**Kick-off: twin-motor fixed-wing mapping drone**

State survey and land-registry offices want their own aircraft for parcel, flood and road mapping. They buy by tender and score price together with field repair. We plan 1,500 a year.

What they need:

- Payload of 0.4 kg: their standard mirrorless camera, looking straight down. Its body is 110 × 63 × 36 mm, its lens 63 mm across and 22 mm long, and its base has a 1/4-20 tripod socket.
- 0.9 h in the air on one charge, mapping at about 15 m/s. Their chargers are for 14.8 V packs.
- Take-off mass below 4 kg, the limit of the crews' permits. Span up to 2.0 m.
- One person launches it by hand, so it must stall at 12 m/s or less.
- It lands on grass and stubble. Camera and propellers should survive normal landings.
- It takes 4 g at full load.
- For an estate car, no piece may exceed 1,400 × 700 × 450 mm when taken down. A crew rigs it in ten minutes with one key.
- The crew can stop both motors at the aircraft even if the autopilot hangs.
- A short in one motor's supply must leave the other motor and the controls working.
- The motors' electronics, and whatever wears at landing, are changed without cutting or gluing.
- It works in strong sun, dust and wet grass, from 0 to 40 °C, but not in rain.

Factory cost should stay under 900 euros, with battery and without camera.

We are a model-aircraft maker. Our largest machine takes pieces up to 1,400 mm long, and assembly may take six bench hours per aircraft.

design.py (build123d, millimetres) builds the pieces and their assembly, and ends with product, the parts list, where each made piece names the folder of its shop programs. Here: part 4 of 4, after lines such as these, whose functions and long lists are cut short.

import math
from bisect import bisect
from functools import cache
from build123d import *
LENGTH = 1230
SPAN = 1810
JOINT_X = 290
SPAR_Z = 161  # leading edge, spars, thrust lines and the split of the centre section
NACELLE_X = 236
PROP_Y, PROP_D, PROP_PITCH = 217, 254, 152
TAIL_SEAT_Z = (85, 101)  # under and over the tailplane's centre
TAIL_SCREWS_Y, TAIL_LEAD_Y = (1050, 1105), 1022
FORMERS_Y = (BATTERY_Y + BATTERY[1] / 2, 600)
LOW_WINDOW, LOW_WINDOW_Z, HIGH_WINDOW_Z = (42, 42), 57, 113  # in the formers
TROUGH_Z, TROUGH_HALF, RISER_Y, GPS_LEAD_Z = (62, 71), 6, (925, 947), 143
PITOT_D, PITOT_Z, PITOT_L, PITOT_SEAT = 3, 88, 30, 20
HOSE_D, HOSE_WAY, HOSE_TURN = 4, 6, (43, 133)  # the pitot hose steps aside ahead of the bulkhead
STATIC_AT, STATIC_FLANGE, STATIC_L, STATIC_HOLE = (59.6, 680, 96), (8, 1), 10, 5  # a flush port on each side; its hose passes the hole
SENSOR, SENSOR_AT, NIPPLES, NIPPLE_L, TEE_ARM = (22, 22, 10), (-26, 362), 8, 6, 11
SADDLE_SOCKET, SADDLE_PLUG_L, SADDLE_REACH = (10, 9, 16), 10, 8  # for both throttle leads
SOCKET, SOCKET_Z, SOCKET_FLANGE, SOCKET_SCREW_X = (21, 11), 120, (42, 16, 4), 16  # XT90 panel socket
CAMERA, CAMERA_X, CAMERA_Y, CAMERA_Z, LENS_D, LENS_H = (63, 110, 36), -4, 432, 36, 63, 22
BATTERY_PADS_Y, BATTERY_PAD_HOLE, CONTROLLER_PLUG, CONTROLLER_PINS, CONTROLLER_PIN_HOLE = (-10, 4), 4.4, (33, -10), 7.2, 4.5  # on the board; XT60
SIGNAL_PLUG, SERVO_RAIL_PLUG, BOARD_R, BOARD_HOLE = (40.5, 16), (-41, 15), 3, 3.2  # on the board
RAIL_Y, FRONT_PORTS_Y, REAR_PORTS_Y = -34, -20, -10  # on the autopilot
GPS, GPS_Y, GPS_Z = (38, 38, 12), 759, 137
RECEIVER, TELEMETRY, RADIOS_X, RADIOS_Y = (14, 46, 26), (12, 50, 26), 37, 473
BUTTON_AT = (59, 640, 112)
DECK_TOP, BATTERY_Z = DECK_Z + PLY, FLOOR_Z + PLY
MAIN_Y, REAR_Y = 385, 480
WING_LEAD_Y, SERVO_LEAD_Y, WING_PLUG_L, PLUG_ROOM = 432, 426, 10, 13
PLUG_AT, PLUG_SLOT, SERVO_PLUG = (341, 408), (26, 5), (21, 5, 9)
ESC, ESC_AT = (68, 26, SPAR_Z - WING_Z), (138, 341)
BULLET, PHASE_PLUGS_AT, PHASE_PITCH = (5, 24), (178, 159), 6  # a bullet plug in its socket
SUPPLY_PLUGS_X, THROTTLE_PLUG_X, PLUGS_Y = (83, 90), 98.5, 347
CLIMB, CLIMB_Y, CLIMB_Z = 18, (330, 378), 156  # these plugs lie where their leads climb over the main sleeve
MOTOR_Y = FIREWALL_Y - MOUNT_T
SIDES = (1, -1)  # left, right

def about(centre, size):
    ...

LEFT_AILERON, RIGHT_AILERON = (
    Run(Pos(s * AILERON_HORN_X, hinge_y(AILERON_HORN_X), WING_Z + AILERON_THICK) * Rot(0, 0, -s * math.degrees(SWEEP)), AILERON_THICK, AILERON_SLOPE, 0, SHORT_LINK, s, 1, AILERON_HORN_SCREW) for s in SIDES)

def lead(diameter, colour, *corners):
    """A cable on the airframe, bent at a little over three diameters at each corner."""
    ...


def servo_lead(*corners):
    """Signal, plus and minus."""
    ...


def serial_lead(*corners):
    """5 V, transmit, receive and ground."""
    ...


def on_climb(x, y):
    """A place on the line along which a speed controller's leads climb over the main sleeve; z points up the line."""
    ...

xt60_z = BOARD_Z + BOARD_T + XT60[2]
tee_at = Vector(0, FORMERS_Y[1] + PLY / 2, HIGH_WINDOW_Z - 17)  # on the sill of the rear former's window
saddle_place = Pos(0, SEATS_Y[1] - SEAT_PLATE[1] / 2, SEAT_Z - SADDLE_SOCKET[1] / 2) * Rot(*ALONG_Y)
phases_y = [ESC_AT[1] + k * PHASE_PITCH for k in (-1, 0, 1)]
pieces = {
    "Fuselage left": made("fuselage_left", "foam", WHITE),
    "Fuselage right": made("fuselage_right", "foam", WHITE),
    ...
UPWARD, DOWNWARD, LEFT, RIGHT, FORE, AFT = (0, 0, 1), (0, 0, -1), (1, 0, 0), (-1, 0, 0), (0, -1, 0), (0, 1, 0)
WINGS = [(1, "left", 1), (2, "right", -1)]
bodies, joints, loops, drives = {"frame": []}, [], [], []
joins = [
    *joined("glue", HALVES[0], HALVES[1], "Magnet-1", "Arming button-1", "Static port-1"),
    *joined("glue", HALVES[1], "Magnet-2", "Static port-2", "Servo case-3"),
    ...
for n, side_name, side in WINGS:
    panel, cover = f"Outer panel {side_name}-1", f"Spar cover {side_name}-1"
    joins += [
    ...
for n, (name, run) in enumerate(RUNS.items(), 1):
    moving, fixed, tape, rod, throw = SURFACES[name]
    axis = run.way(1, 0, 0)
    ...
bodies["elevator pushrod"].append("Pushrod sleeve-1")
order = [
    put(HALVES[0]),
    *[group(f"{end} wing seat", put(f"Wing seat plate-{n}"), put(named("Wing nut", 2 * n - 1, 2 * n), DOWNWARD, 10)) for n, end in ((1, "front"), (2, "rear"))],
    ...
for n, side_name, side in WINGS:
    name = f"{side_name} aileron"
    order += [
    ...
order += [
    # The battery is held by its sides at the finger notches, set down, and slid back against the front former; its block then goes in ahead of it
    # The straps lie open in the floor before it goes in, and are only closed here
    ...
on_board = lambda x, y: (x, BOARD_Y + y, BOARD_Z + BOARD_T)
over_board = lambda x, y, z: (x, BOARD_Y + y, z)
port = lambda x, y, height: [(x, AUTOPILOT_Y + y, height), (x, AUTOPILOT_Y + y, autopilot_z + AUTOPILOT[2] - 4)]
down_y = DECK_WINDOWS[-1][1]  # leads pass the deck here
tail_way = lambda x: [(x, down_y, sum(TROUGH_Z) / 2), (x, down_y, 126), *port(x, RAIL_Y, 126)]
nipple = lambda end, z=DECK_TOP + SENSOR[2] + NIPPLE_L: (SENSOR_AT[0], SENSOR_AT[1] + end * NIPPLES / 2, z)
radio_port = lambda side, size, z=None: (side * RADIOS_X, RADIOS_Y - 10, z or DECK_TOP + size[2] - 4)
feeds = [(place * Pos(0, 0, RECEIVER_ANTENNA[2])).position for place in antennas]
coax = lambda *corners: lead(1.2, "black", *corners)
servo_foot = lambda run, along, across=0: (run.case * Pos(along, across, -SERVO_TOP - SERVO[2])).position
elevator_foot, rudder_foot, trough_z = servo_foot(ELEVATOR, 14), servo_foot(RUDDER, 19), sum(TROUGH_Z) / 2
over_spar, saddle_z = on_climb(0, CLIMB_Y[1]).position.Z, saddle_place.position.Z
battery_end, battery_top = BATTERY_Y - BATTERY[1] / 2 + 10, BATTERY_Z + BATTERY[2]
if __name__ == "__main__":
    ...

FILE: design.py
    cables = [
        *[lead(4.4, colour, (x, battery_end, battery_top), (x, battery_end, SOCKET_Z), (x, FORMERS_Y[0] - 18, SOCKET_Z)) for x, colour in ((5, "red"), (-5, "black"))],
        lead(4.4, "red", (5, FORMERS_Y[0] + 16, SOCKET_Z), over_board(2, BATTERY_PADS_Y[0], SOCKET_Z), on_board(0, BATTERY_PADS_Y[0])),
        lead(4.4, "black", (-5, FORMERS_Y[0] + 16, SOCKET_Z), over_board(-5, BATTERY_PADS_Y[1], SOCKET_Z), on_board(0, BATTERY_PADS_Y[1])),
        lead(HOSE_D, "white", (0, PITOT_L, PITOT_Z), (0, HOSE_TURN[1], PITOT_Z), (-HOSE_TURN[0], HOSE_TURN[1], PITOT_Z), (-HOSE_TURN[0], 260, PITOT_Z),
             (-38, FORMERS_Y[0] - 8, 114), (-36, FORMERS_Y[0] + 16, 118), nipple(-1, 118), nipple(-1)),
        lead(HOSE_D, "white", tee_at - (0, TEE_ARM, 0), (0, 574, tee_at.Z), (-44, 530, 126), (-44, 392, 126), nipple(1, 126), nipple(1)),
        *[lead(HOSE_D, "white", tee_at + (side * TEE_ARM, 0, 0), tee_at + (side * 25, 0, 0), (side * 25, 652, tee_at.Z), (side * 25, 652, 145), (side * 25, STATIC_AT[1], 145),
               (side * 25, *STATIC_AT[1:]), (side * (STATIC_AT[0] - STATIC_L), *STATIC_AT[1:])) for side in SIDES],
        lead(2.5, "black", on_board(*SIGNAL_PLUG), over_board(*SIGNAL_PLUG, 120), *port(8, FRONT_PORTS_Y, 120)),
        lead(2.5, "red", on_board(*SERVO_RAIL_PLUG), over_board(*SERVO_RAIL_PLUG, 118), *port(-7, RAIL_Y, 118)),
        lead(2, "grey", (SENSOR_AT[0] + SENSOR[0] / 2, SENSOR_AT[1], DECK_TOP + 5), (-8, SENSOR_AT[1], DECK_TOP + 5), (-10, SENSOR_AT[1], 126), *port(-10, FRONT_PORTS_Y, 126)),
        lead(2, "black", (0, GPS_Y - GPS[1] / 2, GPS_LEAD_Z), (0, 690, GPS_LEAD_Z), (-8, 620, 122), *port(-8, REAR_PORTS_Y, 122)),
        *servo_lead(radio_port(-1, RECEIVER), radio_port(-1, RECEIVER, 124), *port(-16, REAR_PORTS_Y, 124)),
        *serial_lead(radio_port(1, TELEMETRY), radio_port(1, TELEMETRY, 124), *port(16, REAR_PORTS_Y, 124)),
        *[coax((-RADIOS_X, RADIOS_Y + RECEIVER[1] / 2, z), (-RADIOS_X, 520, z), (feed.X, 580, z), feed) for z, feed in ((feeds[0].Z, feeds[0]), (92, feeds[1]))],
        coax((RADIOS_X, RADIOS_Y + TELEMETRY[1] / 2, 96), (RADIOS_X, 520, 96), (15, down_y, 96), (15, down_y, LOW_WINDOW_Z), (15, 615, LOW_WINDOW_Z), (feeds[2].X, 615, LOW_WINDOW_Z), feeds[2]),
        lead(2, "black", (8, CAMERA_Y + CAMERA[1] / 2, 60), (8, down_y - 15, 60), (8, down_y - 15, 118), *port(8, REAR_PORTS_Y, 118)),
        *servo_lead(elevator_foot, (-2, elevator_foot.Y, elevator_foot.Z), (-2, elevator_foot.Y, trough_z), *tail_way(-2)),
        *servo_lead(rudder_foot, (1, TAIL_LEAD_Y, rudder_foot.Z - 8), (0, TAIL_LEAD_Y, TAIL_SEAT_Z[0] + WING_PLUG_L)),
        *servo_lead((2, TAIL_LEAD_Y, TAIL_SEAT_Z[0] - WING_PLUG_L), (2, TAIL_LEAD_Y, trough_z), *tail_way(2)),
    ]
    for n, side_name, side in WINGS:
        on_side = lambda corners: [(side * x, y, z) for x, y, z in corners]
        wing_lead = lambda diameter, colour, *corners: lead(diameter, colour, *on_side(corners))
        wing_servo_lead = lambda *corners: servo_lead(*on_side(corners))
        foot = servo_foot(LEFT_AILERON, 8, 4)
        inboard, outboard = about(ESC_AT[0], ESC[0])
        climbing = lambda x, y, along=0: tuple((on_climb(x, y) * Pos(0, 0, along)).position)
        to_plug = lambda x, y: [climbing(inboard, y), climbing(x, y), climbing(x, PLUGS_Y)]
        from_plug = lambda x, length, y: [climbing(x, PLUGS_Y, length), climbing(x, CLIMB_Y[1]), (x, y, over_spar)]
        for k, colour in enumerate(("red", "black")):
            x, y, riser = CONTROLLER_PLUG[0], CONTROLLER_PLUG[1] + k * CONTROLLER_PINS, 411 + 6 * k
            cables += [wing_lead(3.5, colour, *to_plug(SUPPLY_PLUGS_X[k], 331 + 4.5 * k)),
                       wing_lead(3.5, colour, *from_plug(SUPPLY_PLUGS_X[k], BULLET[1], riser), (x, riser, over_spar), (x, riser, 146), over_board(x, y, 128), over_board(x, y, xt60_z + 8.5))]
        for k, colour in ((-1, "red"), (0, "yellow"), (1, "black")):
            x, y, z = NACELLE_X + 16.5 * k, phases_y[k + 1], SPAR_Z - 16.5 * (k == 0)
            plug_x, level = PHASE_PLUGS_AT
            cables += [wing_lead(3.5, colour, (outboard, y, level), (plug_x, y, level)),
                       wing_lead(3.5, colour, (plug_x + BULLET[1], y, level), (plug_x + BULLET[1] + 5, y, level), (x, y, z), (x, MOTOR_Y - 1.5, z))]
        to_button = lambda x, z, pole: [(x, 570, z), (30 + 2 * side, BUTTON_AT[1] + 1.5 * side, BUTTON_AT[2] + pole), (BUTTON_AT[0] - 16, BUTTON_AT[1] + 1.5 * side, BUTTON_AT[2] + pole)]
        saddle_y = saddle_place.position.Y
        cables += [
            lead(1.6, "white", *port(side * 19, RAIL_Y, 129)[::-1], *to_button(side * 19, 129, -1.5)),
            lead(1.6, "white", (side * 2.5, saddle_y + SADDLE_SOCKET[2], saddle_z), (side * 2.5, 530, saddle_z), *to_button(12 + 2 * side, 131, 1.5)),
            wing_lead(1.6, "white", *from_plug(THROTTLE_PLUG_X, SERVO_PLUG[0], 423), (20, 423, over_spar), (2.5, 460, SPAR_Z + 4), (2.5, 460, saddle_z), (2.5, saddle_y - SADDLE_PLUG_L, saddle_z)),
            wing_lead(1.6, "white", *to_plug(THROTTLE_PLUG_X, 340)),
            *wing_servo_lead(tuple(foot), (500, SERVO_LEAD_Y, foot.Z), (388, SERVO_LEAD_Y, foot.Z), (366, PLUG_AT[1], foot.Z), (PLUG_AT[0] + SERVO_PLUG[0] / 2, PLUG_AT[1], foot.Z)),
            *wing_servo_lead((PLUG_AT[0] - SERVO_PLUG[0] / 2, PLUG_AT[1], foot.Z), (322, PLUG_AT[1], foot.Z), (322, WING_LEAD_Y, foot.Z), (JOINT_X + WING_PLUG_L, WING_LEAD_Y, SPAR_Z)),
            *wing_servo_lead((JOINT_X - WING_PLUG_L, WING_LEAD_Y, SPAR_Z), (13, WING_LEAD_Y, SPAR_Z), *port(13, RAIL_Y, SPAR_Z)),
        ]

    product = {
        "name": "Twin-motor fixed-wing mapping drone",
        "yearly": 1500,
        "pieces": pieces,
        "bodies": bodies,
        "joins": joins,
        "joints": joints,
        "loops": loops,
        "drives": drives,
        "tools": [{"on": "Camera cradle-1", "at": [CAMERA_X, CAMERA_Y, CAMERA_Z], "payload_kg": 0.4}],
        "balances": True,
        "cables": cables,
        "order": order,
        "show": [
            {"move": {"left aileron": 20, "right aileron": -20, "rudder": 25}, "seconds": 0.7},
            {"move": {"left aileron": -20, "right aileron": 20, "rudder": -25}, "seconds": 0.9},
            {"move": {"left aileron": 0, "right aileron": 0, "rudder": 0, "elevator": -20, "left propeller": 360, "right propeller": 360}, "seconds": 0.9},
            {"move": {"elevator": 20, "left propeller": 1440, "right propeller": 1440}, "seconds": 1.1, "steady": True},
            {"move": {"elevator": 5, "left aileron": 15, "right aileron": -15, "rudder": 12, "left propeller": 3240, "right propeller": 3240}, "seconds": 1.2, "steady": True},
            {"move": {"elevator": 0, "left aileron": 0, "right aileron": 0, "rudder": 0, "left propeller": 5040, "right propeller": 5040}, "seconds": 1.2, "steady": True},
        ],
        # Loads: each propeller's static thrust and peak torque, and each outer panel's lift at 4 g.
        "spec": {"size": [SPAN, LENGTH, None], "grams": 3600, "volts": 14.8, "watts": 190, "run_hours": 0.9, "use": "aircraft, outdoor", "rpm": 10000,
                 "loads": [load for n, side_name, side in WINGS for load in (
                     {"on": f"Propeller-{n}", "newtons": 16, "way": FORE, "at": [side * NACELLE_X, PROP_Y, SPAR_Z]},
                     {"joint": f"{side_name} propeller", "newton_metres": 0.38},
                     {"on": f"Panel main sleeve-{n}", "newtons": 49, "way": UPWARD, "at": [side * 560, MAIN_Y, SPAR_Z]})]},
    }
